Hand-over note, after the visit to the gift brand

The customer sells desk gifts under its own name and has them made under contract. It wants a wind-up walking robot toy: an open clockwork creature that totters across a desk on booted legs and throws sparks as it goes. The buyer is an adult who wants to see the works move, so nothing may be boxed in. There are to be no batteries.

What they asked for:
- 30,000 a year.
- It goes into their stock gift carton, which has 60 x 60 mm of floor and 100 mm of height inside. It must fit ready to use, with the key at any angle.
- Under 50 g.
- One full wind should carry it at least a quarter of a metre over a smooth desk. It may wander and stumble, but it must not end up on its nose or its back.
- The sparks should be seen in a dim room and fly out behind it.
- The shops will put it through the torque test of EN 71-1: 0.34 N m on the winding key, with the toy already fully wound. It must still work afterwards.
- Indoor use, dry, a few minutes at a time. People will hold the legs, wind it and set it down.

It sells at a middling gift price. Cost matters a good deal, but a toy that looks cheap will not sell, and bright metal is part of the appeal.

The maker is a metal-toy shop with small presses and moulding machines. It will pay for one tool per piece and wants simple moulds that open and shut in a straight line. Assembly is by hand at benches with small presses, so joints must be quick and need no loose hardware.

The designer's answer:

## What the carton, the desk and the torque test ask for

Three load cases size the toy: a 50 g body climbing over its own feet, a spring running down through a fast train, and 0.34 N m on the key with the spring wound solid.

I measure from the spring arbor, 38.1 mm above the floor. Two steel plates, 15 mm apart inside, carry every cross shaft in punched holes. The top stays open, so the spring and the main gear can be seen, and a window in the key plate shows the winding gears.

Solid sheet would hide the lower train from all four sides. Each end wall therefore has a window 9 mm wide and 8 mm high. It lies between the tabs, so each tab pulls on whole sheet, and the front one starts 5.6 mm below the slot of the spring's hook. At least 13 mm of wall is left: if all the 97 N that the torque test puts on the winding teeth pulled on one wall, it would see 97 / (13 x 0.6) = 12 MPa.

Each plate has two 5 mm holes between the pivots, clear of the mainspring and brake shoes. They lie about 9 mm to the front and rear of the arbor, where a plate pushed out at the arbor takes only about (18.7 - 9) / 18.7 = 52% of its greatest bending, and each takes under a fifth of the sheet's height. The plates still part a little more easily for them.

## Choices that set the layout

| Question | Chosen | Rejected, and why |
|---|---|---|
| Walking | Two wheels of four booted legs on one axle | Cranked stepping legs need extra pivots for every leg |
| Key | Upright, through a crown wheel | On the arbor's end, a 22.4 mm bow must stand outside the wheels: 45.2 + 22.4 = 67.6 mm, too wide for the carton |
| Speed | Centrifugal brake | Flint drag alone hardly rises with speed, so it cannot govern |
| Balance | A brush at each end | Two wheels on one axle cannot hold the body level |

The front brush stands 12.8 mm ahead of the arbor and the rear one 24.9 mm behind it. A toe reaches about 1.2 mm past the line between them, so the body rocks from brush to brush. With no differential or steering, it wanders.

## Enough spring to climb a boot

The wheels are 35 mm across the toes. A boot takes the weight off the brushes when its toe is about 6.1 mm ahead of the axle, so a 50 g toy needs 0.49 N x 6.1 = 3.0 N mm.

The mainspring is stainless strip, 5 x 0.2 mm and about 500 mm long. With E = 190 GPa it gives 2π x 190,000 x 0.00333 / 500 = 8 N mm a turn. Six turns wind it solid on its 9 mm hub, at 48 N mm. The stress is then 48 / 0.0333 = 1,440 MPa, so the strip must be 301 in power-spring temper.

Gears of 50, 31 and 10 teeth turn the legs five times per arbor turn. The axle gets 9.6 N mm at full wind, before friction. Climbing and the flint's drag of 7 N mm together take 5 x 3.0 + 7 = 22 N mm at the arbor, so the last 22 / 8 = 2.8 turns of wind do not walk a 50 g toy.

The other 3.2 turns give 16 turns of the legs, or at most 16 x π x 35 mm = 1.8 m without slip. Hopping, slip and friction take most of that. I estimate 0.3 to 0.7 m.

## Sparks without stalling the train

From the idler, four more stages (31:15, 25:9, 25:9, 20:8) turn the spark wheel 64 times per arbor turn, its top toward the rear. A 1/4 inch emery band on a sintered core makes it 7.3 mm across and leaves 0.9 mm to the rear wall.

The flint must press lightly. At a friction of 0.5, 1 N would cost 0.5 x 3.65 x 64 = 117 N mm at the arbor, more than the spring has. A hairpin spring of about 0.06 N costs 7 N mm; whether the grit bites at that force is to be tested. The flint is a stock lighter flint, 2.4 x 5 mm, in a pivoting lever.

## Holding the speed

Two loose steel shoes, driven by the spark shaft, fly out against a fixed 7.4 mm drum. With the legs at 300 rpm, that shaft runs at 3,860 rpm. Each 0.29 g shoe presses with 0.00029 x 404² x 0.0021 = 0.10 N. At a friction of 0.3 the pair brakes with 2 x 0.10 x 0.3 x 3.7 = 0.22 N mm, or 14 N mm at the arbor. With the losses in the train I estimate 20 to 30 N mm, and the braking rises with the square of the speed.

## The key under 0.34 N m

The 7-tooth pinion and 11-tooth crown make a full wind 9.4 turns of the key. Held solid, the test puts 340 / 3.5 = 97 N on the teeth and 534 N mm on the arbor. The solid coil is about 7.2 mm in radius, so the strip pulls its anchor with 74 N. Across the strip's eye that is 74 / (1.8 x 0.2) = 206 MPa. The 2.2 mm square winding shaft sees about 153 MPa in shear. The arbor has the same section and sees 534 / (0.208 x 2.2³) = 241 MPa, which is about the shear yield of headed wire.

There is no slip clutch, which saves pieces but has two costs. The frame's spring hook will probably take a small permanent set. The crown teeth also push the plates apart, and I expect them to skip at about 0.2 N m if they are oiled. They must stay dry. A slip clutch must be added between the winding shaft and its pinion, to slip above the 48 x 7 / 11 = 31 N mm of a full wind plus the friction of winding, and well below 0.2 N m. The shaft runs close behind the key plate, so the clutch's room has to be worked out. Its setting has to be tested, and it costs at least one more piece.

A thin ratchet spring lets the arbor wind without turning the main gear. The key stays in mesh and turns backward as the toy runs.

## Pieces and how they are made

| Pieces | Material | Process and what it asks |
|---|---|---|
| Back frame, key plate, flint lever | steel DC01, 0.6 mm, nickel with a blue tint | Stamped; 0.4 mm inside radius at the main bends |
| Key bow with stem | steel DC01, 1 mm, nickel with a gold tint | Stamped, then closed round its shaft |
| Arbor, winding, idler and gear shafts, axle | cold-heading steel C10C | Headed; collars are upset |
| Pinion and spark shafts | brass C360 | Turned and hobbed, since the teeth are part of the shaft |
| Winding pinion, crown wheel, spring hub | zinc | Die-cast, with draft |
| Main, axle, first and third gears, rotor, wheel hubs | acetal | Moulded |
| Idler and second gears, spring guard | PA6 | Moulded; the nylon gears mesh with acetal or brass |
| Brake shoes, spark wheel | sintered steel | Pressed to a constant section, apart from the wheel's chamfered bore |
| Mainspring, lever spring, ratchet spring | stainless spring steel 301 | Coiled, bent or stamped |
| Spokes; boots | stainless 304; TPE | Bent wire; boots moulded round it |
| Brush holders | ABS | Moulded, staked into the end walls |

Flint, emery band and bristle knots are bought. There are no cables or hoses.

## Closing it without screws

1. Press the idler, axle and fast gears onto their shafts. Press the spark wheel and rotor on outside the frame, so that the plates take none of that force.
2. Stake the brush holders and spring guard to the back frame, lay it on its far plate and drop in the shoes.
3. Stand the second shaft, axle and spring motor in their holes, and let the spring's end onto its hook.
4. Add the idler and first shaft. The third gear lies between rotor and spark wheel, so mesh those two shafts sideways and lower them together.
5. Add the flint lever and its spring. Lower the key plate, with the winding pinion and shaft already fitted and the shaft's toe peened, and fold four tabs.
6. Crimp on the key. Press the wheels on last: the axle's 1.6 mm ends pass the 2.0 mm holes.

Pivots get a drop of oil; flint, brake and winding teeth get none. The toy is not meant to be reopened.

## Check against the brief

| Target | Verdict |
|---|---|
| 60 x 60 mm floor | Met: 52.1 x 49.1 mm over the full sweep of the key, and about 55 mm long when tipped onto the front brush |
| 100 mm high | Met: 90.6 mm with a toe straight down |
| Under 50 g | About 40 g estimated; to be weighed |
| Quarter of a metre, upright | To be tested; 0.3 to 0.7 m estimated |
| Sparks seen, to the rear | Direction met; brightness to be tested |
| 0.34 N m on the key | Missed until the slip clutch is in, and then to be tested; without it the hook, the arbor and oiled teeth are the weak spots |
| Nothing boxed in, bright metal | Partly met: open above, and the windows and holes show parts of the idler and the three fast gears; the plates still hide much of the lower train from the side, since holes in line with the arbor would weaken them where they bend hardest; this stays open until the customer has said whether these views are enough, and if not, the plates need larger openings; the sheet metal is bright nickel under its tint |
| No batteries, no loose hardware, quick joints | Met on the first two: a spring drives it, and no joint has a screw or clip. Pressing, staking, folding and crimping are quick; the emery band and both bristle knots are glued, and a fast-setting glue must still be chosen |
| Indoors, dry, a few minutes at a time | The finishes suit a dry room; the mainspring's life at 1,440 MPa a wind, and the wear of flint and band, need a trial of repeated winds |
| 30,000 a year, straight-opening moulds | Processes suit the volume; the moulds need no slides |
| One tool per piece | Missed on the back frame, key plate, flint lever and key bow, which each need a blanking die and a forming tool. Each pair must become one progressive die, dearer than a plain one; its fit in the small presses has to be worked out |
| Middling price | Not costed: pieces, bench time, tools and the clutch must be added up before release, and the customer must be asked for a target price |

The user must also hold the legs while winding, because no catch holds the train.

The model below still has no clutch, and none of the progressive dies is laid out. The clutch must be in before it is released; the dies can wait until tools are ordered.

design.py (build123d, millimetres) builds the pieces and their assembly, and ends with product, the parts list, where each made piece names the folder of its shop programs. Its other words: bodies: what moves as one, the first standing still; joins: how the copies of a body hold; joints: a tree, each at 0 in the pose drawn; holds_by: the pair that keeps a setting, or hand, or load; stops: copies that meet at the end of a range; couples: gears, screws, belts and cables; rolls: how it runs on the floor; springs: their two ends; order: each copy with the way it comes from, and how far; show: about six seconds of the product at work; along: threaded on before the wire is fixed; wobbles: wheels off centre; bends: pressed aside as the other moves; yearly: how many are made in a year; spec: the ratings, loads, sizes and flows of such a product; drives: what moves each axis. Part 1 of 2:

FILE: design.py
"""A clockwork desk toy that walks on two wheels of booted legs and throws sparks."""

from math import acos, asin, atan2, cos, degrees, hypot, pi, radians, sin, sqrt, tan

from build123d import *


# The clockwork is laid out as seen from the key side, about the spring arbor: X to the rear, Y up.
# A "level" is a distance from the middle of the frame toward the key side.


def polar(length, angle, start=(0, 0)):
    return (start[0] + length * cos(radians(angle)), start[1] + length * sin(radians(angle)))


def turned(point, angle):
    return polar(point[1], angle + 90, polar(point[0], angle))


# ---- Gear train
ARBOR_HEIGHT = 38.1
MODULE, PRESSURE_ANGLE, THINNING = 0.4, 20, 0.03
PINION_SHIFT, PINION_ADDENDUM = 0.35, 0.85  # in modules
MAIN_TEETH = 50
IDLER_TEETH, AXLE_TEETH = 31, 10  # the legs turn 5 times to the arbor's once
FIRST_TEETH, FAST_TEETH, PINION_TEETH, LAST_TEETH, SPARK_TEETH = 15, 25, 9, 20, 8  # the spark wheel turns 64 times, its top toward the rear
TO_IDLER, TO_AXLE, TO_FIRST, TO_SECOND, TO_THIRD, TO_SPARK = -105, -42, 3, -6, 86, 80  # from driver to driven


def centres(wheel, pinion):
    return MODULE * ((wheel + pinion) / 2 + PINION_SHIFT)


ARBOR = (0, 0)
IDLER = polar(MODULE * (MAIN_TEETH + IDLER_TEETH) / 2, TO_IDLER)
AXLE = polar(centres(IDLER_TEETH, AXLE_TEETH), TO_AXLE, IDLER)
FIRST = polar(centres(IDLER_TEETH, FIRST_TEETH), TO_FIRST, IDLER)
SECOND = polar(centres(FAST_TEETH, PINION_TEETH), TO_SECOND, FIRST)
THIRD = polar(centres(FAST_TEETH, PINION_TEETH), TO_THIRD, SECOND)
SPARK = polar(centres(LAST_TEETH, SPARK_TEETH), TO_SPARK, THIRD)

MAIN_LEVEL, MAIN_WIDTH = -1.3, 2.3
GEAR_WIDTH, PINION_WIDTH, BORE_CHAMFER = 1.5, 2.4, 0.2
FIRST_LEVEL, FAST_LEVEL = 1.7, -3.4  # shoulders that the first gear, and the second and third, are pressed home on
SECOND_PINION, THIRD_PINION = 5.3, 2.1  # lengths
AXLE_GEAR_LEVEL, AXLE_PINION_WIDTH, AXLE_HUB_D = 1.1, 2.6, 3.8
SPARK_PINION_SPAN = (-2.9, 1.5)  # the brake's rotor stops on one end, the spark wheel on the other
IDLER_WEB, IDLER_RIM_D, IDLER_HUB_D = 1.2, 9.2, 4.4
SPARK_WIDTH, BAND_BORE, BAND_D, BAND_GLUE = 3.0, 6.35, 7.3, 0.05  # a stock 1/4 inch abrasive band

# ---- Centrifugal brake on the spark shaft: 20 to 30 N mm at the arbor with the legs at 300 rpm, rising with the square of the speed
DRUM_BORE, DRUM_D, DRUM_TOP, DRUM_NOTCH_D = 7.4, 8.6, -3.9, 5.4
SHOE_RING, SHOE_LENGTH, SHOE_PLAY, SHOE_CORNER = (1.75, 3.55), 3.4, 0.15, 0.2
ROTOR_D, ROTOR_FLANGE, ROTOR_HUB_D, ROTOR_LENGTH, BLADE, BLADE_R = 6.2, 0.8, 3.2, 4.2, 1.0, 2.6

# ---- Shafts
INSIDE = 7.5  # from the middle of the frame to each plate
END_FLOAT, PLAY = 0.3, 0.08
GRIP, FIRM_GRIP = 0.04, 0.08  # interference: on a knurl or square, and where a hand pulls
SHOULDER = INSIDE - END_FLOAT / 2
FAST_HOLE, SLOW_HOLE, SQUARE_HOLE, TOE_HOLE = 1.5, 2.0, 2.8, 1.6
SQUARE, SQUARE_D = 2.2, SQUARE_HOLE - PLAY  # arbor and winding shaft: the round corners are the journal
BRASS_BODY, STEEL_BODY, IDLER_BODY, AXLE_BODY = 1.9, 1.8, 2.4, 2.3
FIRST_STEP, GEAR_COLLAR_D, IDLER_COLLAR_D, COLLAR = 2.5, 2.3, 3.0, 0.8
BRASS_END, STEEL_END, IDLER_END, ARBOR_END, ARBOR_FAR_END = 9.8, 10.2, 10.8, 11.7, 9.2
END_CHAMFER, BRASS_POINT = 0.25, 0.4
AXLE_D, WHEEL_SEAT_D = SLOW_HOLE - PLAY, 1.6  # the wheels' seats pass the plates with their knurls raised
ARBOR_COLLAR_D = 3.3

# ---- Frame
SHEET, BEND_R = 0.6, 0.4
BEND_OUT = BEND_R + SHEET
WALL_LEAN, FRONT_WALL, REAR_WALL = 23, 19.2, 18.7  # outer faces, from the arbor
FRONT_SPAN, REAR_SPAN = (-19.8, 4.2), (-27.4, -2.6)  # along each wall
FOOT_DROP, FOOT_WIDTH = 0.6, 1.8  # the front wall's lower corner on the key side
FRONT_TABS, REAR_TABS = (-14.5, 0.8), (-21.0, -5.5)
TAB_WIDTH, TAB_LENGTH, TAB_FOLD_R, TAB_CORNER, NOTCH_PLAY = 3.2, 2.7, 0.2, 1.1, 0.1
OVERHANG = 0.4  # of the key plate past the walls
BELLY_START, BELLY_LOW, BELLY_END = (-8.6, -25.9), (6.5, -28.3), -26.9
FAR_CORNER, FAR_TOP = 6.5, (-3, 4.6)  # crest of the far plate
SIGHT_AT, SIGHT_SIZE, SIGHT_R = (-13.0, -2.9), (2.8, 4.2), 1.0
VIEW_HOLES_AT, VIEW_HOLE_D = ((-9.2, -14.7), (9.0, -12.1)), 5.0  # in both plates, clear of pivots, mainspring and brake
WALL_WINDOW, FRONT_WINDOW, REAR_WINDOW = (8.0, 9.0), -8.4, -13.2  # height and width; middles along each wall, between its tabs and off the spring's hook
ANCHOR_WIDTH, EAR_KINK, EAR_LENGTH, EAR_CORNER, ANCHOR_SLOT, ANCHOR_SILL = 6.3, 10, 3.2, 0.8, 2.8, 1.2
CLAW_TURNS, CLAW_SHANK, CLAW_TIP, CLAW_POINT = (80, 100), 2.0, 1.4, 0.8  # the spring's hook, lanced out of the slot
TONGUE_WIDTH, TONGUE_END = 6.4, -22.6
LEVER_AT = (-12.2, -9.5)
GUARD_TOP, GUARD_WALL, GUARD_START, GUARD_GAP = -1.9, 1.0, -135, 0.15
GUARD_PEGS, GUARD_PEG_D, GUARD_PEG_OUT, GUARD_FOOT_D, GUARD_FOOT = (-115, -64), 1.5, 2.4, 3.2, 1.0
STAKE_D, STAKE = 2.4, 0.5  # the pegs' heads

# ---- Key plate: the rim's sizes are those of the line where it starts to roll over
RIM_DEPTH = 0.8
FRONT_RIM, REAR_RIM = (-17.2, -3.9), (17.6, -1.8)
FRONT_KNEE, REAR_KNEE, SHOULDER_R = (-13.5, -1.3), (14.0, 0.4), 18
FRONT_ROOT, REAR_ROOT, ROOT_R, RIM_SPLIT = 1.7, 2.4, 1.8, 3.6  # a relief parts each shoulder's rim from the arch's
ARCH_HALF, ARCH_TOP, ARCH_R = 7.0, 12.3, 4.1
NECK_HALF, NECK_TOP, TOP_TAB_END, TOP_TAB_R, RELIEF = 2.3, 16.4, 2.6, 0.7, 0.6
NECK_R, RIM_TOP = 1.3, 14.2  # the rim blends into the neck, and stops short of its bend
WINDOW_HALF, WINDOW_TOP, WINDOW_R, WINDOW_FOOT = 4.2, 9.4, 2.0, 2.0
LUG_HALF, LUG_TOP, LUG_END = 3.4, WINDOW_FOOT + BEND_OUT, 3.3
BEAD_HALF, BEAD_TOP, BEAD_FOOT, BEAD_CORNER, BEAD_RISE = 5.7, 11.0, -4.2, 3.2, 0.4

# ---- Key and winding gears
KEY_LEVEL, KEY_ANGLE, KEY_SHEET = 5.1, -10, 1.0
BOW_MIDDLE, BOW_HALF, BOW_WAIST, LOBE_AT, LOBE_R = 78.8, 11.2, 12.3, 14.4, 7.0
EYE_D, EYE_DROP, SIDE_EYE_D, BOW_FILLET = 10.6, 2.1, 7.4, 0.6
STEM_FOOT, STEM_BEND_R, STEM_SEAM, KEY_NECK, KEY_MOUTH = 55.1, 0.5, 0.2, 1.2, 1.0
WINDING_TOP, GROOVE_TOP, GROOVE_WIDTH, GROOVE_D = 65.5, 64.0, 1.1, 2.2
KEY_STAKE_D, KEY_STAKE = 0.9, 0.22  # the back corners of the stem are staked into the groove
TOE_LENGTH, TOE_HEAD_D, TOE_HEAD = 0.75, 2.2, 0.3  # peened under the lug
WIND_MODULE, WIND_TEETH, WIND_SHIFT, WIND_ADDENDUM = 1.0, 7, 0.05, 0.25  # stub teeth, which drive the crown wheel near their tips
CROWN_TEETH = 11
WIND_WIDTH, SHROUD_D, SHROUD, WIND_HUB_D, WIND_BOSS = 3.0, 7.7, 1.6, 4.3, 0.3
WIND_GRIP, CRUSH_WIDTH = 0.02, 1.0  # the zinc bears only a light fit all round; two crush ribs keep the grip in a wide bore
WIND_FLOAT = 0.25  # the pinion stands on the lug, and has this much room under the arch's tab
WIND_RIB, WIND_RIB_HEIGHT, WIND_RIB_D = 1.6, 1.3, 7.0
CROWN_D, CROWN_LEVEL, CROWN_DISC, CROWN_HUB_D, CROWN_HUB = 13.0, 0.2, 0.8, 4.0, 3.4
CROWN_BOSS_D, CROWN_TOOTH_HEIGHT = 5.4, 1.55
# The crown's tooth is steep in the middle, so that a forced key stays in mesh, and eased at both ends, so that it drives the key as well
CROWN_TOOTH = ((4.8, 1.2, 0.2), (5.15, 1.2, 0.7), (5.9, 2.0, 0.25))  # radius, foot and tip of each section
DIE_DRAFT = 1

# ---- Ratchet, all of it
RATCHET_SHEET, RATCHET_D, RATCHET_BORE = 0.15, 13.4, 3.0
PAWL_SPAN, PAWL_ROOT, PAWL_LENGTH, PAWL_ANGLE, PAWL_GAP, PAWL_BEND_R = (4.1, 5.6), 3.0, 5.9, 10, 0.7, 1.0
PAWL_PRELOAD = 1  # degrees, against the back edge of its window
PEG_D, PEG_AT, PEG_HEIGHT = 1.2, 3.7, 0.45
CLICKS, CLICK_START, CLICK_R, CLICK_LENGTH = 6, 3.9, 6.7, 3.05  # the windows are round outside, clear of the pawls' corners
RECESS_D, MAIN_WEB, MAIN_BOSS_D, MAIN_BORE = 14.0, 0.85, 5.8, 4.3

# ---- Mainspring: hard stainless strip, 8 N mm a turn; six turns wind it solid on its hub, and the first wind sets it
STRIP, STRIP_WIDTH, SPRING_LEVEL, FULL_WIND = 0.2, 5.0, -7.2, 6
HUB_D, HUB_SLOT, HOOK_R, HUB_FLANGE_D, HUB_FLANGE, HUB_LEAD_IN = 9.0, 1.0, 0.9, 11.0, 0.7, 0.6
COIL_RADII = (7.8, 9.3, 10.5, 11.1, 11.7, 12.3)  # of the coils' lower halves, from the inside out
COIL_STRETCH = (0, 0, 0.6, 2.3, 3.2, 3.4)
COIL_STEP = 0.52  # pitch of the coils under the arbor
COIL_LEAN, OVAL_AXIS = 20, 60
LEAD_STRETCH, LEAD_START = 4.2, 110  # the last coil leaves for the hook
LEAD_PRELOAD = 20  # degrees: it springs outward, and so stays on the hook when run down
END_OFF_WALL, END_START, END_R = 0.7, 5.0, 6  # the straight end lies inside the front wall
SPRING_EYE_D, SPRING_TAIL = 3.2, 1.5

# ---- Flint lever: laid out from its pivot along its pad
PAD_SLOPE, PAD_TOP, PAD_SPAN, PAD_FOLD, PAD_FLARE = 19, 4.0, (23.2, 32.3), 4.8, 24.8
PAD_EDGES, PAD_CORNER = (2.2, 0.4), 0.8  # the narrow end keeps off the main gear
LEVER_LEVEL, LEVER_DEPTH, LEVER_FOLD, LEVER_WEB, LEVER_RELIEF = 5.5, 2.6, (2.2, 5.2), (1.5, 5.0), 0.4
BAR_WIDTH, TRUNNION, TRUNNION_END = 2.8, 1.8, 9.8
FLINT_D, FLINT_LENGTH, FLINT_EDGE = 2.4, 5.0, 0.1  # standard lighter flint
FLINT_OFFSET = 0.6  # its flat foot spans the top of the wheel
FLINT_COLLAR, FLINT_SEAT = 0.6, FLINT_D - FIRM_GRIP
HAIR_WIRE, HAIR_R, HAIR_TURNS, HAIR_PITCH, HAIR_LEVEL, HAIR_PRELOAD = 0.3, 1.7, 3, 0.32, 5.7, 45
HAIR_HOLE, HAIR_HOLE_AT, HAIR_BEND_R, HAIR_SEAT = 0.8, (7.5, -1.5), 0.6, 2.0

# ---- Leg wheels
TRACK, LEGS, NEAR_PHASE, FAR_PHASE = 41.2, 4, 0, -9
WHEEL_HUB_D, WHEEL_HUB_OUT, WHEEL_HUB_IN, WHEEL_HUB_EDGE, WHEEL_DOME, WHEEL_FLOOR = 6.1, 2.0, 4.8, 0.6, 12, 1.6
WIRE, THIGH_HEADING, SHIN_HEADING, FOOT_HEADING = 1.1, 74, 107, 8
THIGH, SHIN, FOOT, KNEE_R, HEEL_R = 4.6, 10.1, 6.0, 2.5, 1.2
SPOKE_START, SPOKE_FLAT = 0.6, 1.0  # flattened end that keys the spoke in the hub
BOOT_D, BOOT_SHANK, BOOT_LIP, INSTEP_R = 4.0, 7.3, 0.4, 1.0
MOULD_DRAFT = 1

# ---- Brushes
HOLDER_WIDTH, HOLDER_THICK, HOLDER_BULGE, HOLDER_CORNER = 7.6, 3.3, 1.1, 0.4
FRONT_HOLDER, REAR_HOLDER = 7.6, 12.0  # lengths
FRONT_HOLDER_TOP, REAR_HOLDER_TOP = 10.9, 12.4
FRONT_TUFT_AT, REAR_TUFT_AT, REAR_TUFT_ROWS = 3.5, 6.2, 2
EAR_D, EAR_WIDTH, EAR_GAP, EAR_AT = 3.0, 1.0, 0.5, (0.9, 0.8)
STUD_SIZE, STUD_HEAD, STUD_LIP = (2.5, 1.4), 0.6, 0.5  # staked inside the wall
BRISTLE_D, BRISTLE_PITCH, BRISTLE_FREE = 1.2, 1.15, 7.6  # each bundle of bristles is one rod
KNOT_D, KNOT_DEPTH, KNOT_PLAY = 5.2, 2.2, 0.15

BASE = (Align.CENTER, Align.CENTER, Align.MIN)


# ---------------------------------------------------------------- shared outlines

def gear_outline(teeth, shift=0.0, addendum=1.0, module=MODULE):
    """Involute spur teeth, one of them on +X."""
    alpha, pitch = radians(PRESSURE_ANGLE), module * teeth / 2
    base, tip, root = pitch * cos(alpha), pitch + module * (addendum + shift), pitch - module * (1.25 - shift)
    start = max(base, root)

    def half(r):
        roll = acos(min(base / r, 1))
        return degrees((pi / 2 + 2 * shift * tan(alpha) - THINNING / module) / teeth + tan(alpha) - alpha - tan(roll) + roll)

    with BuildLine(mode=Mode.PRIVATE) as tooth:
        for side in (-1, 1):
            ThreePointArc(*[polar(r, side * half(r)) for r in (start, (start + tip) / 2, tip)])
            if root < base:
                Line(polar(root, side * half(base)), polar(base, side * half(base)))
        Line(polar(tip, -half(tip)), polar(tip, half(tip)))
        Line(polar(root, half(start)), polar(root, 360 / teeth - half(start)))
    with BuildSketch(mode=Mode.PRIVATE) as outline:
        make_face([edge.rotate(Axis.Z, 360 * k / teeth) for k in range(teeth) for edge in tooth.edges()])
    return outline.sketch


def pinion_outline(teeth):
    return gear_outline(teeth, PINION_SHIFT, PINION_ADDENDUM)


def square_outline(play):
    """The section of arbor and winding shaft, grown by play."""
    with BuildSketch(mode=Mode.PRIVATE) as outline:
        Rectangle(SQUARE + play, SQUARE + play)
        Circle((SQUARE_D + play) / 2, mode=Mode.INTERSECT)
    return outline.sketch


def bend_outline(radius, thickness, angle):
    """The section of a bend about the origin, from -Y round toward +X."""
    with BuildSketch(mode=Mode.PRIVATE) as outline:
        with BuildLine():
            for r in (radius, radius + thickness):
                CenterArc((0, 0), r, -90, angle)
            for end in (-90, angle - 90):
                Line(polar(radius, end), polar(radius + thickness, end))
        make_face()
    return outline.sketch


def walk(start, heading, path):
    """Start point and heading of each stretch of a path of straights and arcs, and its end."""
    stops = [(start, heading)]
    for size, turn in path:
        if turn:
            hand = 90 if turn > 0 else -90
            start = polar(size, heading + turn - hand, polar(size, heading + hand, start))
        else:
            start = polar(size, heading, start)
        heading += turn
        stops.append((start, heading))
    return stops


def path_wire(start, heading, path):
    with BuildLine(mode=Mode.PRIVATE) as line:
        for (at, way), (size, turn) in zip(walk(start, heading, path), path):
            if turn:
                JernArc(at, polar(1, way), size, turn)
            else:
                Line(at, polar(size, way, at))
    return line.wire()


def strip_outline(start, heading, path, thickness):
    """A bent strip, edge on, from its centre line."""
    stops = walk(start, heading, path)
    with BuildSketch(mode=Mode.PRIVATE) as outline:
        with BuildLine():
            for side in (-thickness / 2, thickness / 2):
                add(path_wire(polar(side, heading - 90, start), heading, [(size + side * ((turn > 0) - (turn < 0)), turn) for size, turn in path]))
            for at, way in (stops[0], stops[-1]):
                Line(polar(thickness / 2, way + 90, at), polar(thickness / 2, way - 90, at))
        make_face()
    return outline.sketch


def gear_bore(seat_d, start, end):
    """Tight on its seat, with a lead-in at each end."""
    r, c = (seat_d - GRIP) / 2, BORE_CHAMFER
    return round_part([(r + c, start), (r, start + c), (r, end - c), (r + c, end)])


def round_part(profile):
    """A shaft from its half section: (radius, level) from one end to the other."""
    with BuildPart(mode=Mode.PRIVATE) as shaft:
        with BuildSketch(Plane.XZ):
            Polygon((0, profile[0][1]), *profile, (0, profile[-1][1]), align=None)
        revolve(axis=Axis.Z)
    return shaft.part


# ---------------------------------------------------------------- frame

# every shaft runs in punched holes of the two plates, with a drop of oil
PIVOT_HOLES = [(ARBOR, SQUARE_HOLE), *[(at, SLOW_HOLE) for at in (IDLER, AXLE, LEVER_AT)], *[(at, FAST_HOLE) for at in (FIRST, SECOND, THIRD, SPARK)]]

# the guard cradles the mainspring's outer coil
WRAP_R = (HUB_D + STRIP) / 2
COILS = [(polar(r - WRAP_R - k * COIL_STEP, 90 + COIL_LEAN), r) for k, r in enumerate((WRAP_R, *COIL_RADII))]
CRADLE_AT, CRADLE_R = COILS[-1][0], COIL_RADII[-1] + STRIP / 2 + GUARD_GAP
GUARD_PEGS_AT = [polar(CRADLE_R + GUARD_PEG_OUT, angle, CRADLE_AT) for angle in GUARD_PEGS]
VIEW_HOLES = [(at, VIEW_HOLE_D) for at in VIEW_HOLES_AT]  # they show the lower train
FAR_PLATE_HOLES = [*PIVOT_HOLES, *VIEW_HOLES, *[(at, GUARD_PEG_D + NOTCH_PLAY) for at in GUARD_PEGS_AT]]


def on_front(along, out=FRONT_WALL):
    """A point by its distance up the front wall and out from the arbor."""
    return turned((-out, along), WALL_LEAN)


FRONT_SIDE, REAR_SIDE = 180 + WALL_LEAN, 0  # the way each wall faces
MID_WALL, MID_BEND_R = FRONT_WALL - SHEET / 2, BEND_R + SHEET / 2
EAR_PATH = [(MID_BEND_R, -EAR_KINK), (EAR_LENGTH, 0)]
CLAW_PATH = [(MID_BEND_R, -CLAW_TURNS[0]), (CLAW_SHANK, 0), (MID_BEND_R, -CLAW_TURNS[1]), (CLAW_TIP, 0)]
SPRING_MIDDLE = INSIDE + SPRING_LEVEL + STRIP_WIDTH / 2  # from the far plate
FRONT_STUD = (FRONT_HOLDER_TOP - ARBOR_HEIGHT + FRONT_WALL * sin(radians(WALL_LEAN))) / cos(radians(WALL_LEAN))
REAR_STUD = REAR_HOLDER_TOP - ARBOR_HEIGHT  # sills of the studs' windows, along each wall
NECK_RIM = ARCH_HALF - ARCH_R - NECK_R


def rim_corners(side):
    """End, knee, relief and root of the front (-1) or rear (1) shoulder."""
    end, knee, height = (FRONT_RIM, FRONT_KNEE, FRONT_ROOT) if side < 0 else (REAR_RIM, REAR_KNEE, REAR_ROOT)
    root = Vector(side * ARCH_HALF, height)
    return Vector(end), Vector(knee), root + (Vector(knee) - root).normalized() * RIM_SPLIT, root


def rim_line(side, start=None, top=RIM_TOP):
    """Along a shoulder, and up the arch and its neck."""
    first, knee, relief, root = rim_corners(side)
    haunch, crest, neck = (side * ARCH_HALF, ARCH_TOP - ARCH_R), (side * (ARCH_HALF - ARCH_R), ARCH_TOP), (side * NECK_RIM, ARCH_TOP + NECK_R)
    with BuildLine(mode=Mode.PRIVATE) as line:
        FilletPolyline(start or first, knee, relief, radius=SHOULDER_R)
        FilletPolyline(relief, root, haunch, radius=ROOT_R)
        RadiusArc(haunch, crest, -side * ARCH_R)
        RadiusArc(crest, neck, side * NECK_R)
        Line(neck, (side * NECK_RIM, top))
    return line.wire()


def rim_plane(side, at, toward):
    """Square to the rim, on the axis of its roll: X outward, Y toward the key side."""
    way = (toward - at).normalized()
    return Plane(at - Vector(0, 0, BEND_R), x_dir=Vector(way.Y, -way.X) * side, z_dir=way * -side)


def bead(radius):
    """The stiffening bead round the window, half round."""
    with BuildPart(mode=Mode.PRIVATE) as rib:
        with BuildLine() as line:
            FilletPolyline((-BEAD_HALF, BEAD_FOOT), (-BEAD_HALF, BEAD_TOP), (BEAD_HALF, BEAD_TOP), (BEAD_HALF, BEAD_FOOT), radius=BEAD_CORNER)
        with BuildSketch(Plane.XZ.offset(-BEAD_FOOT)):
            with Locations((-BEAD_HALF, 0)):
                Circle(radius)
                Rectangle(2 * radius, radius, align=(Align.CENTER, Align.MIN), mode=Mode.INTERSECT)
        sweep(path=line.wire())
        for side in (-1, 1):
            with BuildSketch(Plane.XZ.offset(-BEAD_FOOT)):
                with Locations((side * BEAD_HALF, 0)):
                    Circle(radius)
                    Rectangle(radius, radius, align=(Align.MAX, Align.MIN), mode=Mode.INTERSECT)
            revolve(axis=Axis((side * BEAD_HALF, BEAD_FOOT, 0), (0, 0, 1)), revolution_arc=180)
    return rib.part


def key_plate_outline():
    """The flat of the key plate, up to where rim and neck bend over."""
    front, rear = FRONT_WALL + OVERHANG, REAR_WALL + OVERHANG
    with BuildSketch(mode=Mode.PRIVATE) as flat:
        with BuildLine():
            add([rim_line(-1), rim_line(1)])
            Polyline(FRONT_RIM, on_front(FRONT_SPAN[1], front), on_front(FRONT_SPAN[0] - FOOT_DROP, front), BELLY_START)
            ThreePointArc(BELLY_START, BELLY_LOW, (rear, BELLY_END))
            Polyline((rear, BELLY_END), (rear, REAR_RIM[1]), REAR_RIM)
            neck = [(NECK_RIM, RIM_TOP), (NECK_RIM, RIM_TOP + RELIEF), (NECK_HALF, RIM_TOP + RELIEF), (NECK_HALF, NECK_TOP - BEND_OUT)]
            Polyline(*neck, *[(-x, y) for x, y in neck[::-1]])
        make_face()
        notches = [Location(on_front(at), WALL_LEAN) for at in FRONT_TABS] + [Location((REAR_WALL, at)) for at in REAR_TABS]
        with Locations(*notches):
            Rectangle(2 * (SHEET + NOTCH_PLAY), TAB_WIDTH + NOTCH_PLAY, mode=Mode.SUBTRACT)
    return flat.sketch


def window_outline():
    with BuildSketch(mode=Mode.PRIVATE) as window:
        with Locations((0, WINDOW_FOOT)):
            Rectangle(2 * WINDOW_HALF, WINDOW_TOP - WINDOW_FOOT, align=(Align.CENTER, Align.MIN))
        fillet(window.vertices().group_by(Axis.Y)[-1], WINDOW_R)
        fillet(window.vertices().group_by(Axis.Y)[0], (WINDOW_HALF - LUG_HALF) / 2)
    return window.sketch


def make_key_plate():
    """Inner face on z = 0."""
    with BuildPart() as plate:
        with BuildSketch():
            add(key_plate_outline())
            add(window_outline(), mode=Mode.SUBTRACT)
            for at, d in [*PIVOT_HOLES, *VIEW_HOLES]:
                with Locations(at):
                    Circle(d / 2, mode=Mode.SUBTRACT)
        extrude(amount=SHEET)
        add(bead(SHEET + BEAD_RISE))
        add(bead(BEAD_RISE), mode=Mode.SUBTRACT)
        for side in (-1, 1):  # rolled rims
            first, knee, relief, root = rim_corners(side)
            with BuildSketch(rim_plane(side, first, knee)):
                add(bend_outline(BEND_R, SHEET, 90), rotation=90)
                with Locations((BEND_R, 0)):
                    Rectangle(SHEET, RIM_DEPTH - BEND_R, align=(Align.MIN, Align.MAX))
            sweep(path=rim_line(side))
            with BuildSketch(rim_plane(side, relief, root)):
                Rectangle(2 * BEND_OUT, 4 * BEND_OUT, align=(Align.MIN, Align.CENTER))
            extrude(amount=RELIEF / 2, both=True, mode=Mode.SUBTRACT)
        # the tab over the arch and the lug at the sill carry the winding shaft
        for top, half, end, hole in ((NECK_TOP, NECK_HALF, TOP_TAB_END, SQUARE_HOLE), (LUG_TOP, LUG_HALF, LUG_END, TOE_HOLE)):
            with BuildSketch(Plane.YZ):
                with Locations((top - BEND_OUT, -BEND_R)):
                    add(bend_outline(BEND_R, SHEET, 90), rotation=90)
            extrude(amount=half, both=True)
            with BuildSketch(Plane.XZ.offset(-top)) as tab:
                with Locations((0, -BEND_R)):
                    Rectangle(2 * half, INSIDE - BEND_R - end, align=(Align.CENTER, Align.MAX))
                if top == NECK_TOP:
                    fillet(tab.vertices().group_by(Axis.Y)[0], TOP_TAB_R)
                with Locations((0, KEY_LEVEL - INSIDE)):
                    Circle(hole / 2, mode=Mode.SUBTRACT)
            extrude(amount=SHEET)
    return plate.part


def far_plate_outline():
    """The flat of the back frame, up to where the walls bend."""
    front, rear = FRONT_WALL - BEND_OUT, REAR_WALL - BEND_OUT
    with BuildSketch(mode=Mode.PRIVATE) as flat:
        with BuildLine():
            Line(on_front(FAR_CORNER, front), on_front(FRONT_SPAN[0], front))
            ThreePointArc(on_front(FRONT_SPAN[0], front), BELLY_LOW, (rear, REAR_SPAN[0]))
            Line((rear, REAR_SPAN[0]), (rear, REAR_SPAN[1]))
            ThreePointArc((rear, REAR_SPAN[1]), FAR_TOP, on_front(FAR_CORNER, front))
        make_face()
    return flat.sketch


FRONT_FOOT = [(FRONT_SPAN[0], 2 * INSIDE), (FRONT_SPAN[0] - FOOT_DROP, 2 * INSIDE),
              (FRONT_SPAN[0] - FOOT_DROP, 2 * INSIDE - FOOT_WIDTH), (FRONT_SPAN[0], 2 * INSIDE - FOOT_WIDTH - FOOT_DROP)]


def tip_corners(sheet, strip, middle, width):
    """The two edges through the sheet at the end of a bent strip."""
    tip = Vector(*walk(*strip)[-1][0], middle)
    return [edge for edge in sheet.edges() if abs((edge.center() - tip).length - width / 2) < 0.001 and abs(edge.length - SHEET) < 0.001]


def make_back_frame(folded=True):
    """Far plate and both end walls; inner face on z = 0. The tabs leave the die straight."""
    walls = ((FRONT_SIDE, FRONT_WALL, -1, FRONT_SPAN, FRONT_TABS, FRONT_STUD, FRONT_WINDOW),
             (REAR_SIDE, REAR_WALL, 1, REAR_SPAN, REAR_TABS, REAR_STUD, REAR_WINDOW))
    fold = 2 * INSIDE + SHEET - TAB_FOLD_R
    with BuildPart() as frame:
        with BuildSketch():
            add(far_plate_outline())
            for at, d in FAR_PLATE_HOLES:
                with Locations(at):
                    Circle(d / 2, mode=Mode.SUBTRACT)
            with Locations(SIGHT_AT):
                RectangleRounded(*SIGHT_SIZE, SIGHT_R, mode=Mode.SUBTRACT)
        extrude(amount=-SHEET)
        for facing, out, hand, (low, high), tabs, stud, window in walls:
            normal, up = Vector(*polar(1, facing)), Vector(*polar(hand, facing + 90))
            across = Plane(normal * (out - BEND_OUT) + up * low + Vector(0, 0, BEND_R), x_dir=normal, z_dir=up * -hand)
            with BuildSketch(across):
                add(bend_outline(BEND_R, SHEET, 90))
            extrude(amount=high - low, dir=up)
            face = Plane(normal * out, x_dir=up, z_dir=normal * hand)
            with BuildSketch(face):
                with Locations((low, BEND_R)):
                    Rectangle(high - low, 2 * INSIDE - BEND_R, align=Align.MIN)
                with Locations(*[(at, 2 * INSIDE) for at in tabs]):
                    Rectangle(TAB_WIDTH, fold - 2 * INSIDE, align=(Align.CENTER, Align.MIN))
                if facing == FRONT_SIDE:  # tongue for the front brush
                    with Locations((low, INSIDE)):
                        RectangleRounded(2 * (low - TONGUE_END), TONGUE_WIDTH, TAB_CORNER / 2)
                    Polygon(*FRONT_FOOT, align=None)
                with Locations((stud, INSIDE)):
                    Rectangle(STUD_SIZE[1], STUD_SIZE[0], align=(Align.MIN, Align.CENTER), mode=Mode.SUBTRACT)
                with Locations((window, INSIDE)):
                    RectangleRounded(*WALL_WINDOW, SIGHT_R, mode=Mode.SUBTRACT)
            extrude(amount=SHEET, dir=-normal)
            for at in tabs:
                knee = normal * (out - SHEET - TAB_FOLD_R) + up * at + Vector(0, 0, fold)
                if folded:
                    with BuildSketch(Plane(knee, x_dir=normal, z_dir=up * -hand)):
                        add(bend_outline(TAB_FOLD_R, SHEET, 90), rotation=90)
                    extrude(amount=TAB_WIDTH / 2, both=True)
                    length, way = TAB_LENGTH, Vector(0, 0, 1)
                    seat = Plane(knee + way * TAB_FOLD_R, x_dir=-normal, z_dir=way)
                else:
                    length, way = TAB_LENGTH + pi / 2 * (TAB_FOLD_R + SHEET / 2), normal
                    seat = Plane(knee + way * TAB_FOLD_R, x_dir=(0, 0, 1), z_dir=way)
                with BuildSketch(seat) as tab:
                    Rectangle(length, TAB_WIDTH, align=(Align.MIN, Align.CENTER))
                    fillet(tab.vertices().group_by(Axis.X)[-1], TAB_CORNER)
                extrude(amount=SHEET)
        # two ears back the slack mainspring; the hook that it swings on is lanced out from between them
        ears = (on_front(FRONT_SPAN[1], MID_WALL), 90 + WALL_LEAN, EAR_PATH)
        with BuildSketch(Plane.XY.offset(BEND_R)):
            add(strip_outline(*ears, SHEET))
        extrude(amount=ANCHOR_WIDTH)
        fillet(tip_corners(frame, ears, BEND_R + ANCHOR_WIDTH / 2, ANCHOR_WIDTH), EAR_CORNER)
        with BuildSketch(Plane.XY.offset(SPRING_MIDDLE)):
            with Locations(Location(on_front(ANCHOR_SILL, MID_WALL), WALL_LEAN)):
                Rectangle(EAR_LENGTH, 3 * EAR_LENGTH, align=(Align.CENTER, Align.MIN))
        extrude(amount=ANCHOR_SLOT / 2, both=True, mode=Mode.SUBTRACT)
        claw = (on_front(ANCHOR_SILL, MID_WALL), 90 + WALL_LEAN, CLAW_PATH)
        with BuildSketch(Plane.XY.offset(SPRING_MIDDLE)):
            add(strip_outline(*claw, SHEET))
        extrude(amount=ANCHOR_SLOT / 2, both=True)
        chamfer(tip_corners(frame, claw, SPRING_MIDDLE, ANCHOR_SLOT), CLAW_POINT)
    return frame.part


def make_spring_guard(staked=True):
    """Keeps the open mainspring off the gears, and ends in the brake's drum; it stands on the far plate, z = 0."""
    end = degrees(atan2(SPARK[1] - CRADLE_AT[1], SPARK[0] - CRADLE_AT[0]))
    with BuildPart() as guard:
        with BuildSketch():
            with Locations(CRADLE_AT):
                add(bend_outline(CRADLE_R, GUARD_WALL, end - GUARD_START), rotation=GUARD_START + 90)
            with Locations(SPARK):
                Circle(DRUM_D / 2)
                Circle(DRUM_BORE / 2, mode=Mode.SUBTRACT)
        extrude(amount=INSIDE + GUARD_TOP)
        with BuildSketch(Plane.XY.offset(INSIDE + DRUM_TOP)):  # room for the third gear's pinion
            with Locations(THIRD):
                Circle(DRUM_NOTCH_D / 2)
        extrude(amount=INSIDE, mode=Mode.SUBTRACT)
        with BuildSketch():
            with Locations(*GUARD_PEGS_AT):
                Circle(GUARD_FOOT_D / 2)
        extrude(amount=GUARD_FOOT)
        with BuildSketch():
            with Locations(*GUARD_PEGS_AT):
                Circle(GUARD_PEG_D / 2)
        extrude(amount=-SHEET - (0 if staked else STAKE * (STAKE_D / GUARD_PEG_D) ** 2))
        if staked:
            with BuildSketch(Plane.XY.offset(-SHEET)):
                with Locations(*GUARD_PEGS_AT):
                    Circle(STAKE_D / 2)
            extrude(amount=-STAKE)
    return guard.part


# ---------------------------------------------------------------- key

# half sections of the key's sheet, from the middle of its back
STEM_R, STEM_FLAT, STEM_BACK = STEM_BEND_R + KEY_SHEET / 2, SQUARE / 2 - STEM_BEND_R, (SQUARE + KEY_SHEET) / 2
SCOOP_TURN = degrees(acos(1 - STEM_BACK / (2 * STEM_R)))
SCOOP_PATH = [(STEM_FLAT, 0), (STEM_R, SCOOP_TURN), (STEM_R, -SCOOP_TURN)]
TWIST_PATH = [(STEM_FLAT, 0), (STEM_R, (SCOOP_TURN + 90) / 2), (2 * STEM_R, -SCOOP_TURN / 2)]
NECK_PATH = [(STEM_FLAT, 0), (STEM_R, 90), (2 * STEM_FLAT, 0)]
WING_PATH = [(STEM_R, 90), (STEM_FLAT - STEM_SEAM / 2, 0)]
OPEN_WING = pi / 2 * STEM_R + STEM_FLAT - STEM_SEAM / 2
SCOOP_R = walk((0, 0), 0, SCOOP_PATH)[-1][0][0]
BOW_FOOT = -BOW_HALF
STEM_TOP, STEM_END = BOW_FOOT - KEY_NECK, STEM_FOOT - BOW_MIDDLE


def key_section(path):
    return strip_outline((0, -STEM_BACK), 0, path, KEY_SHEET)


def bow_outline():
    waist = sqrt(LOBE_R ** 2 - (LOBE_AT - BOW_WAIST) ** 2)
    with BuildSketch(mode=Mode.PRIVATE) as flat:
        with BuildLine():
            for side in (-1, 1):
                ThreePointArc((-BOW_WAIST, side * waist), (0, side * BOW_HALF), (BOW_WAIST, side * waist))
                ThreePointArc((side * BOW_WAIST, -waist), (side * (LOBE_AT + LOBE_R), 0), (side * BOW_WAIST, waist))
        make_face()
        fillet([v for v in flat.vertices() if abs(abs(v.X) - BOW_WAIST) < 0.01], BOW_FILLET)
    return flat.sketch


BOW_HOLES = [((0, -EYE_DROP), EYE_D), ((-LOBE_AT, 0), SIDE_EYE_D), ((LOBE_AT, 0), SIDE_EYE_D)]


def make_key_bow(crimped=True):
    """Bow and stem are one sheet, whose middle lies on z = 0. The stem leaves the die as a channel, and is closed round the winding shaft."""
    with BuildPart() as key:
        with BuildSketch(Plane.XZ.offset(-BOW_FOOT)):  # the scoop runs out in the bow
            add(key_section(SCOOP_PATH))
        revolve(axis=Axis((0, BOW_FOOT, 0), (0, 0, 1)), revolution_arc=90)
        for at, path in ((BOW_FOOT, SCOOP_PATH), (BOW_FOOT - KEY_NECK / 2, TWIST_PATH), (STEM_TOP, NECK_PATH)):
            with BuildSketch(Plane.XZ.offset(-at)):
                add(key_section(path))
        loft()
        with BuildSketch(Plane.XZ.offset(-STEM_TOP)):
            add(key_section(NECK_PATH + (WING_PATH if crimped else [(OPEN_WING, 0)])))
        extrude(amount=STEM_TOP - STEM_END)
        if crimped:  # the wings' top edges slope down to the seam
            with BuildSketch(Plane.XY.offset(STEM_FLAT)):
                Polygon((0, STEM_TOP - KEY_MOUTH), (STEM_BACK + KEY_SHEET / 2, STEM_TOP), (0, STEM_TOP), align=None)
            extrude(amount=SQUARE, mode=Mode.SUBTRACT)
            corner = Plane((STEM_FLAT, GROOVE_TOP - GROOVE_WIDTH / 2 - BOW_MIDDLE, -STEM_FLAT), z_dir=(1, 0, -1))
            for start, mode in ((STEM_BEND_R, Mode.ADD), (STEM_BEND_R + KEY_SHEET, Mode.SUBTRACT)):
                with Locations(corner.offset(start - KEY_STAKE)):
                    Cylinder(KEY_STAKE_D / 2, 2 * KEY_STAKE, align=BASE, mode=mode)
        else:
            with BuildSketch(Plane.YZ):
                Polygon((STEM_TOP, STEM_FLAT), (STEM_TOP, STEM_FLAT + OPEN_WING), (STEM_TOP - KEY_MOUTH, STEM_FLAT + OPEN_WING), align=None)
            extrude(amount=SQUARE, mode=Mode.SUBTRACT)
        mirror(about=Plane.YZ)
        with BuildSketch(Plane.XY.offset(-KEY_SHEET / 2)):
            add(bow_outline())
            for at, d in [*BOW_HOLES, ((0, BOW_FOOT), 2 * SCOOP_R)]:
                with Locations(at):
                    Circle(d / 2, mode=Mode.SUBTRACT)
        extrude(amount=KEY_SHEET)
    return key.part


WINDING_FOOT = ARBOR_HEIGHT + LUG_TOP  # the shaft's shoulder and the pinion's boss stand on the lug
WINDING_LENGTH = WINDING_TOP - WINDING_FOOT
GROOVE_SPAN = (GROOVE_TOP - GROOVE_WIDTH - WINDING_FOOT, GROOVE_TOP - WINDING_FOOT)
WIND_LENGTH = NECK_TOP - SHEET - WIND_FLOAT - LUG_TOP - WIND_BOSS


def winding_shaft_profile(peened=False):
    toe, body, c = (TOE_HOLE - PLAY) / 2, SQUARE_D / 2, END_CHAMFER
    tail = TOE_LENGTH + TOE_HEAD * (TOE_HEAD_D / 2 / toe) ** 2 + c / 8
    head = [(TOE_HEAD_D / 2, -TOE_LENGTH - TOE_HEAD), (TOE_HEAD_D / 2, -TOE_LENGTH), (toe, -TOE_LENGTH)]
    return [*(head if peened else [(toe - c, -tail), (toe, c - tail)]),
            (toe, 0), (body - c, 0), (body, c), (body, WINDING_LENGTH - c), (body - c, WINDING_LENGTH)]


def make_winding_shaft(peened=True):
    with BuildPart() as shaft:
        add(round_part(winding_shaft_profile(peened)))
        Box(SQUARE, SQUARE, 3 * WINDING_LENGTH, mode=Mode.INTERSECT)
        with BuildSketch(Plane.XY.offset(GROOVE_SPAN[0])):
            Circle(SQUARE_D)
            Circle(GROOVE_D / 2, mode=Mode.SUBTRACT)
        extrude(amount=GROOVE_WIDTH, mode=Mode.SUBTRACT)
    return shaft.part


def make_winding_pinion():
    top = WIND_WIDTH + SHROUD
    with BuildPart() as pinion:
        extrude(gear_outline(WIND_TEETH, WIND_SHIFT, WIND_ADDENDUM, WIND_MODULE), amount=WIND_WIDTH)
        with BuildSketch():
            Circle(WIND_HUB_D / 2)
        extrude(amount=-WIND_BOSS)
        with BuildSketch(Plane.XY.offset(WIND_WIDTH)):
            Circle(SHROUD_D / 2)
        extrude(amount=SHROUD, taper=DIE_DRAFT)
        with BuildSketch(Plane.XY.offset(top)):
            with PolarLocations(0, 2, angular_range=180):
                Rectangle(WIND_RIB_D, WIND_RIB)
            Circle(WIND_RIB_D / 2, mode=Mode.INTERSECT)
        extrude(amount=WIND_RIB_HEIGHT)
        with BuildSketch(Plane.XY.offset(top)):
            Circle(WIND_HUB_D / 2 + (WIND_LENGTH - top) * tan(radians(DIE_DRAFT / 2)))
        extrude(amount=WIND_LENGTH - top, taper=DIE_DRAFT / 2)
        for length in (-WIND_WIDTH - WIND_BOSS, SHROUD):
            with BuildSketch(Plane.XY.offset(WIND_WIDTH)):
                add(square_outline(PLAY))
            extrude(amount=length, taper=-DIE_DRAFT, mode=Mode.SUBTRACT)
        with BuildSketch(Plane.XY.offset(WIND_WIDTH)):  # the seat lies in the thick shroud, with a crush rib on two flats
            Circle(SQUARE_HOLE / 2 + PLAY)
            Circle((SQUARE_D - WIND_GRIP) / 2, mode=Mode.SUBTRACT)
            Rectangle(CRUSH_WIDTH, SQUARE_HOLE)
            Rectangle(CRUSH_WIDTH, SQUARE - FIRM_GRIP, mode=Mode.SUBTRACT)
        extrude(amount=SHROUD)
        with BuildSketch(Plane.XY.offset(top)):  # clear of the shaft above its seat
            Circle(SQUARE_HOLE / 2)
        extrude(amount=WIND_LENGTH - top, taper=-DIE_DRAFT / 2, mode=Mode.SUBTRACT)
    return pinion.part


# ---------------------------------------------------------------- spring motor

ARBOR_COLLAR = CROWN_LEVEL + CROWN_HUB  # the crown wheel is pressed home on it, and the hub on the crown wheel


def arbor_profile():
    r, wide, c = SQUARE_D / 2, ARBOR_COLLAR_D / 2, END_CHAMFER
    return [(r - 2 * c, -ARBOR_FAR_END), (r, 2 * c - ARBOR_FAR_END), (r, ARBOR_COLLAR), (wide, ARBOR_COLLAR),
            (wide, SHOULDER), (r, SHOULDER), (r, ARBOR_END - c), (r - c, ARBOR_END)]


def make_arbor():
    with BuildPart() as arbor:
        add(round_part(arbor_profile()))
        for start, end in ((-ARBOR_FAR_END, ARBOR_COLLAR), (SHOULDER, ARBOR_END)):
            with BuildSketch(Plane.XY.offset(start)):
                Circle(ARBOR_COLLAR_D / 2)
                Rectangle(SQUARE, SQUARE, mode=Mode.SUBTRACT)
            extrude(amount=end - start, mode=Mode.SUBTRACT)
    return arbor.part


CROWN_PHASE = 90 + (KEY_ANGLE - 90 + 180 / WIND_TEETH) * WIND_TEETH / CROWN_TEETH


def make_crown_wheel():
    """Back face on z = 0."""
    with BuildPart(mode=Mode.PRIVATE) as tooth:
        for radius, foot, tip in CROWN_TOOTH:
            with BuildSketch(Plane.YZ.offset(radius)):
                Polygon((-foot / 2, 0), (foot / 2, 0), (tip / 2, CROWN_TOOTH_HEIGHT), (-tip / 2, CROWN_TOOTH_HEIGHT), align=None)
        loft(ruled=True)
    with BuildPart() as crown:
        for d, height in ((CROWN_D, CROWN_DISC), (CROWN_BOSS_D, CROWN_DISC + CROWN_TOOTH_HEIGHT), (CROWN_HUB_D, CROWN_HUB)):
            with BuildSketch():
                Circle(d / 2)
            extrude(amount=height, taper=DIE_DRAFT)
        with Locations((0, 0, CROWN_DISC)):
            with PolarLocations(0, CROWN_TEETH, CROWN_PHASE):
                add(tooth.part)
        with BuildSketch():
            with Locations((0, PEG_AT), (0, -PEG_AT)):
                Circle((PEG_D - PLAY) / 2)
        extrude(amount=-PEG_HEIGHT)
        extrude(square_outline(-GRIP), amount=CROWN_HUB, mode=Mode.SUBTRACT)
    return crown.part


def ratchet_outline():
    """The disc, without its two pawls."""
    with BuildSketch(mode=Mode.PRIVATE) as flat:
        Circle(RATCHET_D / 2)
        for angle in (0, 180):
            with Locations(Location(turned((PAWL_SPAN[0] - PAWL_GAP, -PAWL_ROOT), angle), angle)):
                Rectangle(RATCHET_D, RATCHET_D, align=Align.MIN, mode=Mode.SUBTRACT)
    return flat.sketch


RATCHET_HOLES = [((0, 0), RATCHET_BORE), ((0, PEG_AT), PEG_D), ((0, -PEG_AT), PEG_D)]
PAWL_TIP = -PAWL_ROOT + (PAWL_BEND_R + RATCHET_SHEET) * sin(radians(PAWL_ANGLE)) + PAWL_LENGTH * cos(radians(PAWL_ANGLE))


def make_ratchet_spring():
    """Its pawls point the way the arbor runs, and click over the main gear's web during winding."""
    with BuildPart() as ratchet:
        with BuildSketch():
            add(ratchet_outline())
            for at, d in RATCHET_HOLES:
                with Locations(at):
                    Circle(d / 2, mode=Mode.SUBTRACT)
        extrude(amount=RATCHET_SHEET)
        for side in (-1, 1):
            with BuildSketch(Plane((side * PAWL_SPAN[1], -side * PAWL_ROOT, -PAWL_BEND_R), x_dir=(0, side, 0), z_dir=(side, 0, 0))):
                add(bend_outline(PAWL_BEND_R, RATCHET_SHEET, PAWL_ANGLE), rotation=180 - PAWL_ANGLE)
                with Locations(Location(polar(PAWL_BEND_R, 90 - PAWL_ANGLE), -PAWL_ANGLE)):
                    Rectangle(PAWL_LENGTH, RATCHET_SHEET, align=Align.MIN)
            extrude(amount=PAWL_SPAN[0] - PAWL_SPAN[1])
    return ratchet.part


RATCHET_LEVEL = CROWN_LEVEL - RATCHET_SHEET


def make_main_gear():
    with BuildPart() as gear:
        extrude(gear_outline(MAIN_TEETH), amount=MAIN_WIDTH)
        with BuildSketch(Plane.XY.offset(MAIN_WEB)):
            Circle(RECESS_D / 2)
        extrude(amount=MAIN_WIDTH, taper=-MOULD_DRAFT, mode=Mode.SUBTRACT)
        Cylinder(MAIN_BOSS_D / 2, RATCHET_LEVEL - MAIN_LEVEL - PLAY, align=BASE)
        with BuildSketch():
            for k in range(CLICKS):
                with Locations(Location(turned((CLICK_START, PAWL_TIP + 0.01), 360 * k / CLICKS), 360 * k / CLICKS)):
                    Rectangle(CLICK_R - CLICK_START, CLICK_LENGTH, align=(Align.MIN, Align.MAX))
            Circle(CLICK_R, mode=Mode.INTERSECT)
            Circle(MAIN_BORE / 2)
        extrude(amount=MAIN_WIDTH, mode=Mode.SUBTRACT)
    return gear.part


# the spring's inner end: a straight tail, a hook round the horn of the hub, then a wrap on the hub
TAIL_X = -(HUB_SLOT - STRIP) / 2
HOOK_TURN = 90 + degrees(asin((HOOK_R - TAIL_X) / (WRAP_R - HOOK_R)))
HOOK_CENTRE = polar(WRAP_R - HOOK_R, HOOK_TURN)
TAIL_START = (TAIL_X, SQUARE / 2 + STRIP / 2)
FLANGE_LEVEL = SPRING_LEVEL + STRIP_WIDTH + 0.1

def make_spring_hub():
    """The flange's spring side lies on z = 0; the main gear turns on the sleeve."""
    length, sleeve = SHOULDER + FLANGE_LEVEL, RATCHET_LEVEL - FLANGE_LEVEL
    with BuildPart() as hub:
        with BuildSketch():
            Circle(HUB_D / 2)
        extrude(amount=-length, taper=DIE_DRAFT)
        chamfer(hub.faces().sort_by(Axis.Z)[0].edges(), HUB_LEAD_IN)
        with BuildSketch():
            Rectangle(HUB_SLOT, HUB_D, align=(Align.CENTER, Align.MIN))
        extrude(amount=-length, taper=-DIE_DRAFT, mode=Mode.SUBTRACT)
        with BuildSketch(Plane.XZ.offset(-SQUARE / 2)):  # the slot's mouth is flared for the spring's tail
            mouth = HUB_SLOT / 2 + HUB_LEAD_IN
            Polygon((-mouth, -length), (mouth, -length), (0, mouth - length), align=None)
        extrude(amount=-HUB_D, mode=Mode.SUBTRACT)
        with BuildPart(mode=Mode.SUBTRACT):  # the horn is rounded for the hook
            with BuildSketch():
                Polygon(HOOK_CENTRE, (0, HOOK_CENTRE[1]), (0, HUB_D), polar(HUB_D, HOOK_TURN), align=None)
            extrude(amount=-length)
            with BuildSketch():
                with Locations(HOOK_CENTRE):
                    Circle(HOOK_R - STRIP / 2)
            extrude(amount=-length, taper=DIE_DRAFT, mode=Mode.SUBTRACT)
        Cylinder(HUB_FLANGE_D / 2, HUB_FLANGE, align=BASE)
        Cylinder((MAIN_BORE - PLAY) / 2, sleeve, align=BASE)
        extrude(square_outline(-GRIP), amount=length, both=True, mode=Mode.SUBTRACT)
    return hub.part


# its outer end hangs on the shank of the frame's hook, and swings about it as the coils draw in
END_OUT = FRONT_WALL - SHEET - END_OFF_WALL
CLAW_SLOPE = radians(90 - CLAW_TURNS[0])
CLAW_UNDERSIDE = ANCHOR_SILL + BEND_R * cos(CLAW_SLOPE) + (FRONT_WALL - BEND_OUT + BEND_R * sin(CLAW_SLOPE) - END_OUT + STRIP / 2) * tan(CLAW_SLOPE)
EYE_ALONG = CLAW_UNDERSIDE + sqrt(SPRING_EYE_D ** 2 - ANCHOR_SLOT ** 2) / 2 - STRIP * tan(CLAW_SLOPE)
EYE_FROM_END = SPRING_EYE_D / 2 + SPRING_TAIL


def spring_path():
    """The strip's centre line from the hub outward: (radius, degrees) for an arc, (length, 0) for a straight."""
    path = [(HOOK_CENTRE[1] - TAIL_START[1], 0), (HOOK_R, HOOK_TURN), (WRAP_R, 90 + OVAL_AXIS - HOOK_TURN), (WRAP_R, 180)]
    for (inner_at, inner), (outer_at, outer), stretch in zip(COILS, COILS[1:], COIL_STRETCH):
        along, across = turned((outer_at[0] - inner_at[0], outer_at[1] - inner_at[1]), -OVAL_AXIS)
        path += [step for step in ((stretch + along, 0), ((inner + outer + across) / 2, 180), (stretch, 0), (outer, 180)) if step[0]]
    path += [(LEAD_STRETCH, 0), (COIL_RADII[-1], 90 + LEAD_START - OVAL_AXIS)]
    # one wide arc leads down to the ears, and a short one turns the end along the wall
    start, inward = Vector(walk(TAIL_START, 90, path)[-1][0]), Vector(polar(-1, LEAD_START))
    chord = Vector(on_front(END_START, END_OUT - END_R)) - start
    radius = (chord.length ** 2 - END_R ** 2) / (2 * (inward.dot(chord) - END_R))
    meet = chord - inward * radius
    knee = degrees(atan2(meet.Y, meet.X)) % 360
    return path + [(radius, knee - LEAD_START), (END_R, FRONT_SIDE - knee), (END_START - EYE_ALONG + EYE_FROM_END, 0)]


SPRING_END = on_front(EYE_ALONG, END_OUT)


def make_mainspring():
    with BuildPart() as spring:
        extrude(strip_outline(TAIL_START, 90, spring_path(), STRIP), amount=STRIP_WIDTH)
        with BuildSketch(Plane((*SPRING_END, STRIP_WIDTH / 2), z_dir=(*polar(1, FRONT_SIDE), 0))):
            Circle(SPRING_EYE_D / 2)
        extrude(amount=STRIP, both=True, mode=Mode.SUBTRACT)
    return spring.part


# ---------------------------------------------------------------- gear train

def shouldered(body, hole, end, middle, point=END_CHAMFER):
    """A body between two pivots; middle is the half section of what stands on it."""
    r = (hole - PLAY) / 2
    half = [(body / 2, SHOULDER), (r, SHOULDER), (r, end - point), (r - point, end)]
    return [(radius, -level) for radius, level in half[::-1]] + middle + half


def collar(body, d, start, end):
    return [(body / 2, start), (d / 2, start), (d / 2, end), (body / 2, end)]


def idler_shaft_profile():
    stop = MAIN_LEVEL + MAIN_WIDTH
    return shouldered(IDLER_BODY, SLOW_HOLE, IDLER_END, collar(IDLER_BODY, IDLER_COLLAR_D, stop, stop + COLLAR))


def gear_shaft_profile():
    return shouldered(STEEL_BODY, FAST_HOLE, STEEL_END, collar(STEEL_BODY, GEAR_COLLAR_D, FAST_LEVEL - COLLAR, FAST_LEVEL))


def make_idler_shaft():
    with BuildPart() as shaft:
        add(round_part(idler_shaft_profile()))
    return shaft.part


def make_gear_shaft():
    with BuildPart() as shaft:
        add(round_part(gear_shaft_profile()))
    return shaft.part


FIRST_PINION_SPAN = (-MAIN_LEVEL - PINION_WIDTH, -MAIN_LEVEL)


def make_pinion_shaft():
    """The first gear's seat lies toward -Z."""
    with BuildPart() as shaft:
        add(round_part(shouldered(BRASS_BODY, FAST_HOLE, BRASS_END, collar(BRASS_BODY, FIRST_STEP, -FIRST_LEVEL, FIRST_PINION_SPAN[0]), BRASS_POINT)))
        with BuildSketch(Plane.XY.offset(FIRST_PINION_SPAN[0])):
            add(pinion_outline(FIRST_TEETH))
        extrude(amount=PINION_WIDTH)
    return shaft.part


def make_spark_shaft():
    with BuildPart() as shaft:
        add(round_part(shouldered(BRASS_BODY, FAST_HOLE, BRASS_END, [], BRASS_POINT)))
        with BuildSketch(Plane.XY.offset(SPARK_PINION_SPAN[0])):
            add(pinion_outline(SPARK_TEETH))
        extrude(amount=SPARK_PINION_SPAN[1] - SPARK_PINION_SPAN[0])
    return shaft.part


AXLE_END, WHEEL_SEAT = TRACK / 2 - WHEEL_FLOOR, TRACK / 2 - WHEEL_HUB_IN


def axle_profile():
    r, seat, c = AXLE_D / 2, WHEEL_SEAT_D / 2, END_CHAMFER
    end = [(r, WHEEL_SEAT - 2 * c), (seat, WHEEL_SEAT), (seat, AXLE_END - c), (seat - c, AXLE_END)]
    return [(radius, -level) for radius, level in end[::-1]] + collar(AXLE_D, AXLE_BODY, AXLE_GEAR_LEVEL, SHOULDER) + end


def make_leg_axle():
    with BuildPart() as axle:
        add(round_part(axle_profile()))
    return axle.part


def make_idler_gear():
    with BuildPart() as gear:
        extrude(gear_outline(IDLER_TEETH), amount=MAIN_WIDTH)
        for start in (0, (MAIN_WIDTH + IDLER_WEB) / 2):
            with BuildSketch(Plane.XY.offset(start)):
                Circle(IDLER_RIM_D / 2)
                Circle(IDLER_HUB_D / 2, mode=Mode.SUBTRACT)
            extrude(amount=(MAIN_WIDTH - IDLER_WEB) / 2, mode=Mode.SUBTRACT)
        add(gear_bore(IDLER_BODY, 0, MAIN_WIDTH), mode=Mode.SUBTRACT)
    return gear.part


AXLE_HUB = SHOULDER + AXLE_GEAR_LEVEL - AXLE_PINION_WIDTH


def make_axle_gear():
    """Its pinion is pressed home on the axle's body; its hub bears on the far plate."""
    with BuildPart() as gear:
        extrude(pinion_outline(AXLE_TEETH), amount=AXLE_PINION_WIDTH)
        with BuildSketch():
            Circle(AXLE_HUB_D / 2)
        extrude(amount=-AXLE_HUB, taper=MOULD_DRAFT)
        add(gear_bore(AXLE_D, -AXLE_HUB, AXLE_PINION_WIDTH), mode=Mode.SUBTRACT)
    return gear.part


def fast_gear(teeth, seat_d, pinion):
    with BuildPart(mode=Mode.PRIVATE) as gear:
        extrude(gear_outline(teeth), amount=GEAR_WIDTH)
        if pinion:
            extrude(pinion_outline(PINION_TEETH), amount=-pinion)
        add(gear_bore(seat_d, -pinion, GEAR_WIDTH), mode=Mode.SUBTRACT)
    return gear.part


def make_first_gear():
    return fast_gear(FAST_TEETH, BRASS_BODY, 0)


def make_second_gear():
    return fast_gear(FAST_TEETH, STEEL_BODY, SECOND_PINION)


def make_third_gear():
    return fast_gear(LAST_TEETH, STEEL_BODY, THIRD_PINION)


# ---------------------------------------------------------------- brake

SHOE_LEVEL, SHOE_FLAT = -SHOULDER, BLADE / 2 + SHOE_PLAY


def make_brake_rotor():
    """Its flange lies on z = 0 and shuts the drum; two blades push the shoes round."""
    with BuildPart() as rotor:
        Cylinder(ROTOR_D / 2, ROTOR_FLANGE, align=BASE)
        with BuildSketch():
            Rectangle(2 * BLADE_R, BLADE)
            Circle(ROTOR_HUB_D / 2)
        extrude(amount=ROTOR_FLANGE - ROTOR_LENGTH)
        chamfer(rotor.faces().sort_by(Axis.Z)[0].edges(), END_CHAMFER)
        add(gear_bore(BRASS_BODY, ROTOR_FLANGE - ROTOR_LENGTH, ROTOR_FLANGE), mode=Mode.SUBTRACT)
    return rotor.part


def shoe_outline():
    with BuildSketch(mode=Mode.PRIVATE) as outline:
        Circle(SHOE_RING[1])
        Circle(SHOE_RING[0], mode=Mode.SUBTRACT)
        with Locations((0, SHOE_FLAT)):
            Rectangle(DRUM_D, DRUM_D, align=(Align.CENTER, Align.MIN), mode=Mode.INTERSECT)
        fillet(outline.vertices(), SHOE_CORNER)
    return outline.sketch


def make_brake_shoe():
    """Lies loose between rotor and drum, and is flung out against the drum; runs dry."""
    with BuildPart() as shoe:
        extrude(shoe_outline(), amount=SHOE_LENGTH)
    return shoe.part


# ---------------------------------------------------------------- spark unit

def make_spark_wheel():
    with BuildPart() as wheel:
        Cylinder((BAND_BORE - BAND_GLUE) / 2, SPARK_WIDTH, align=BASE)
        add(gear_bore(BRASS_BODY, 0, SPARK_WIDTH), mode=Mode.SUBTRACT)
    return wheel.part
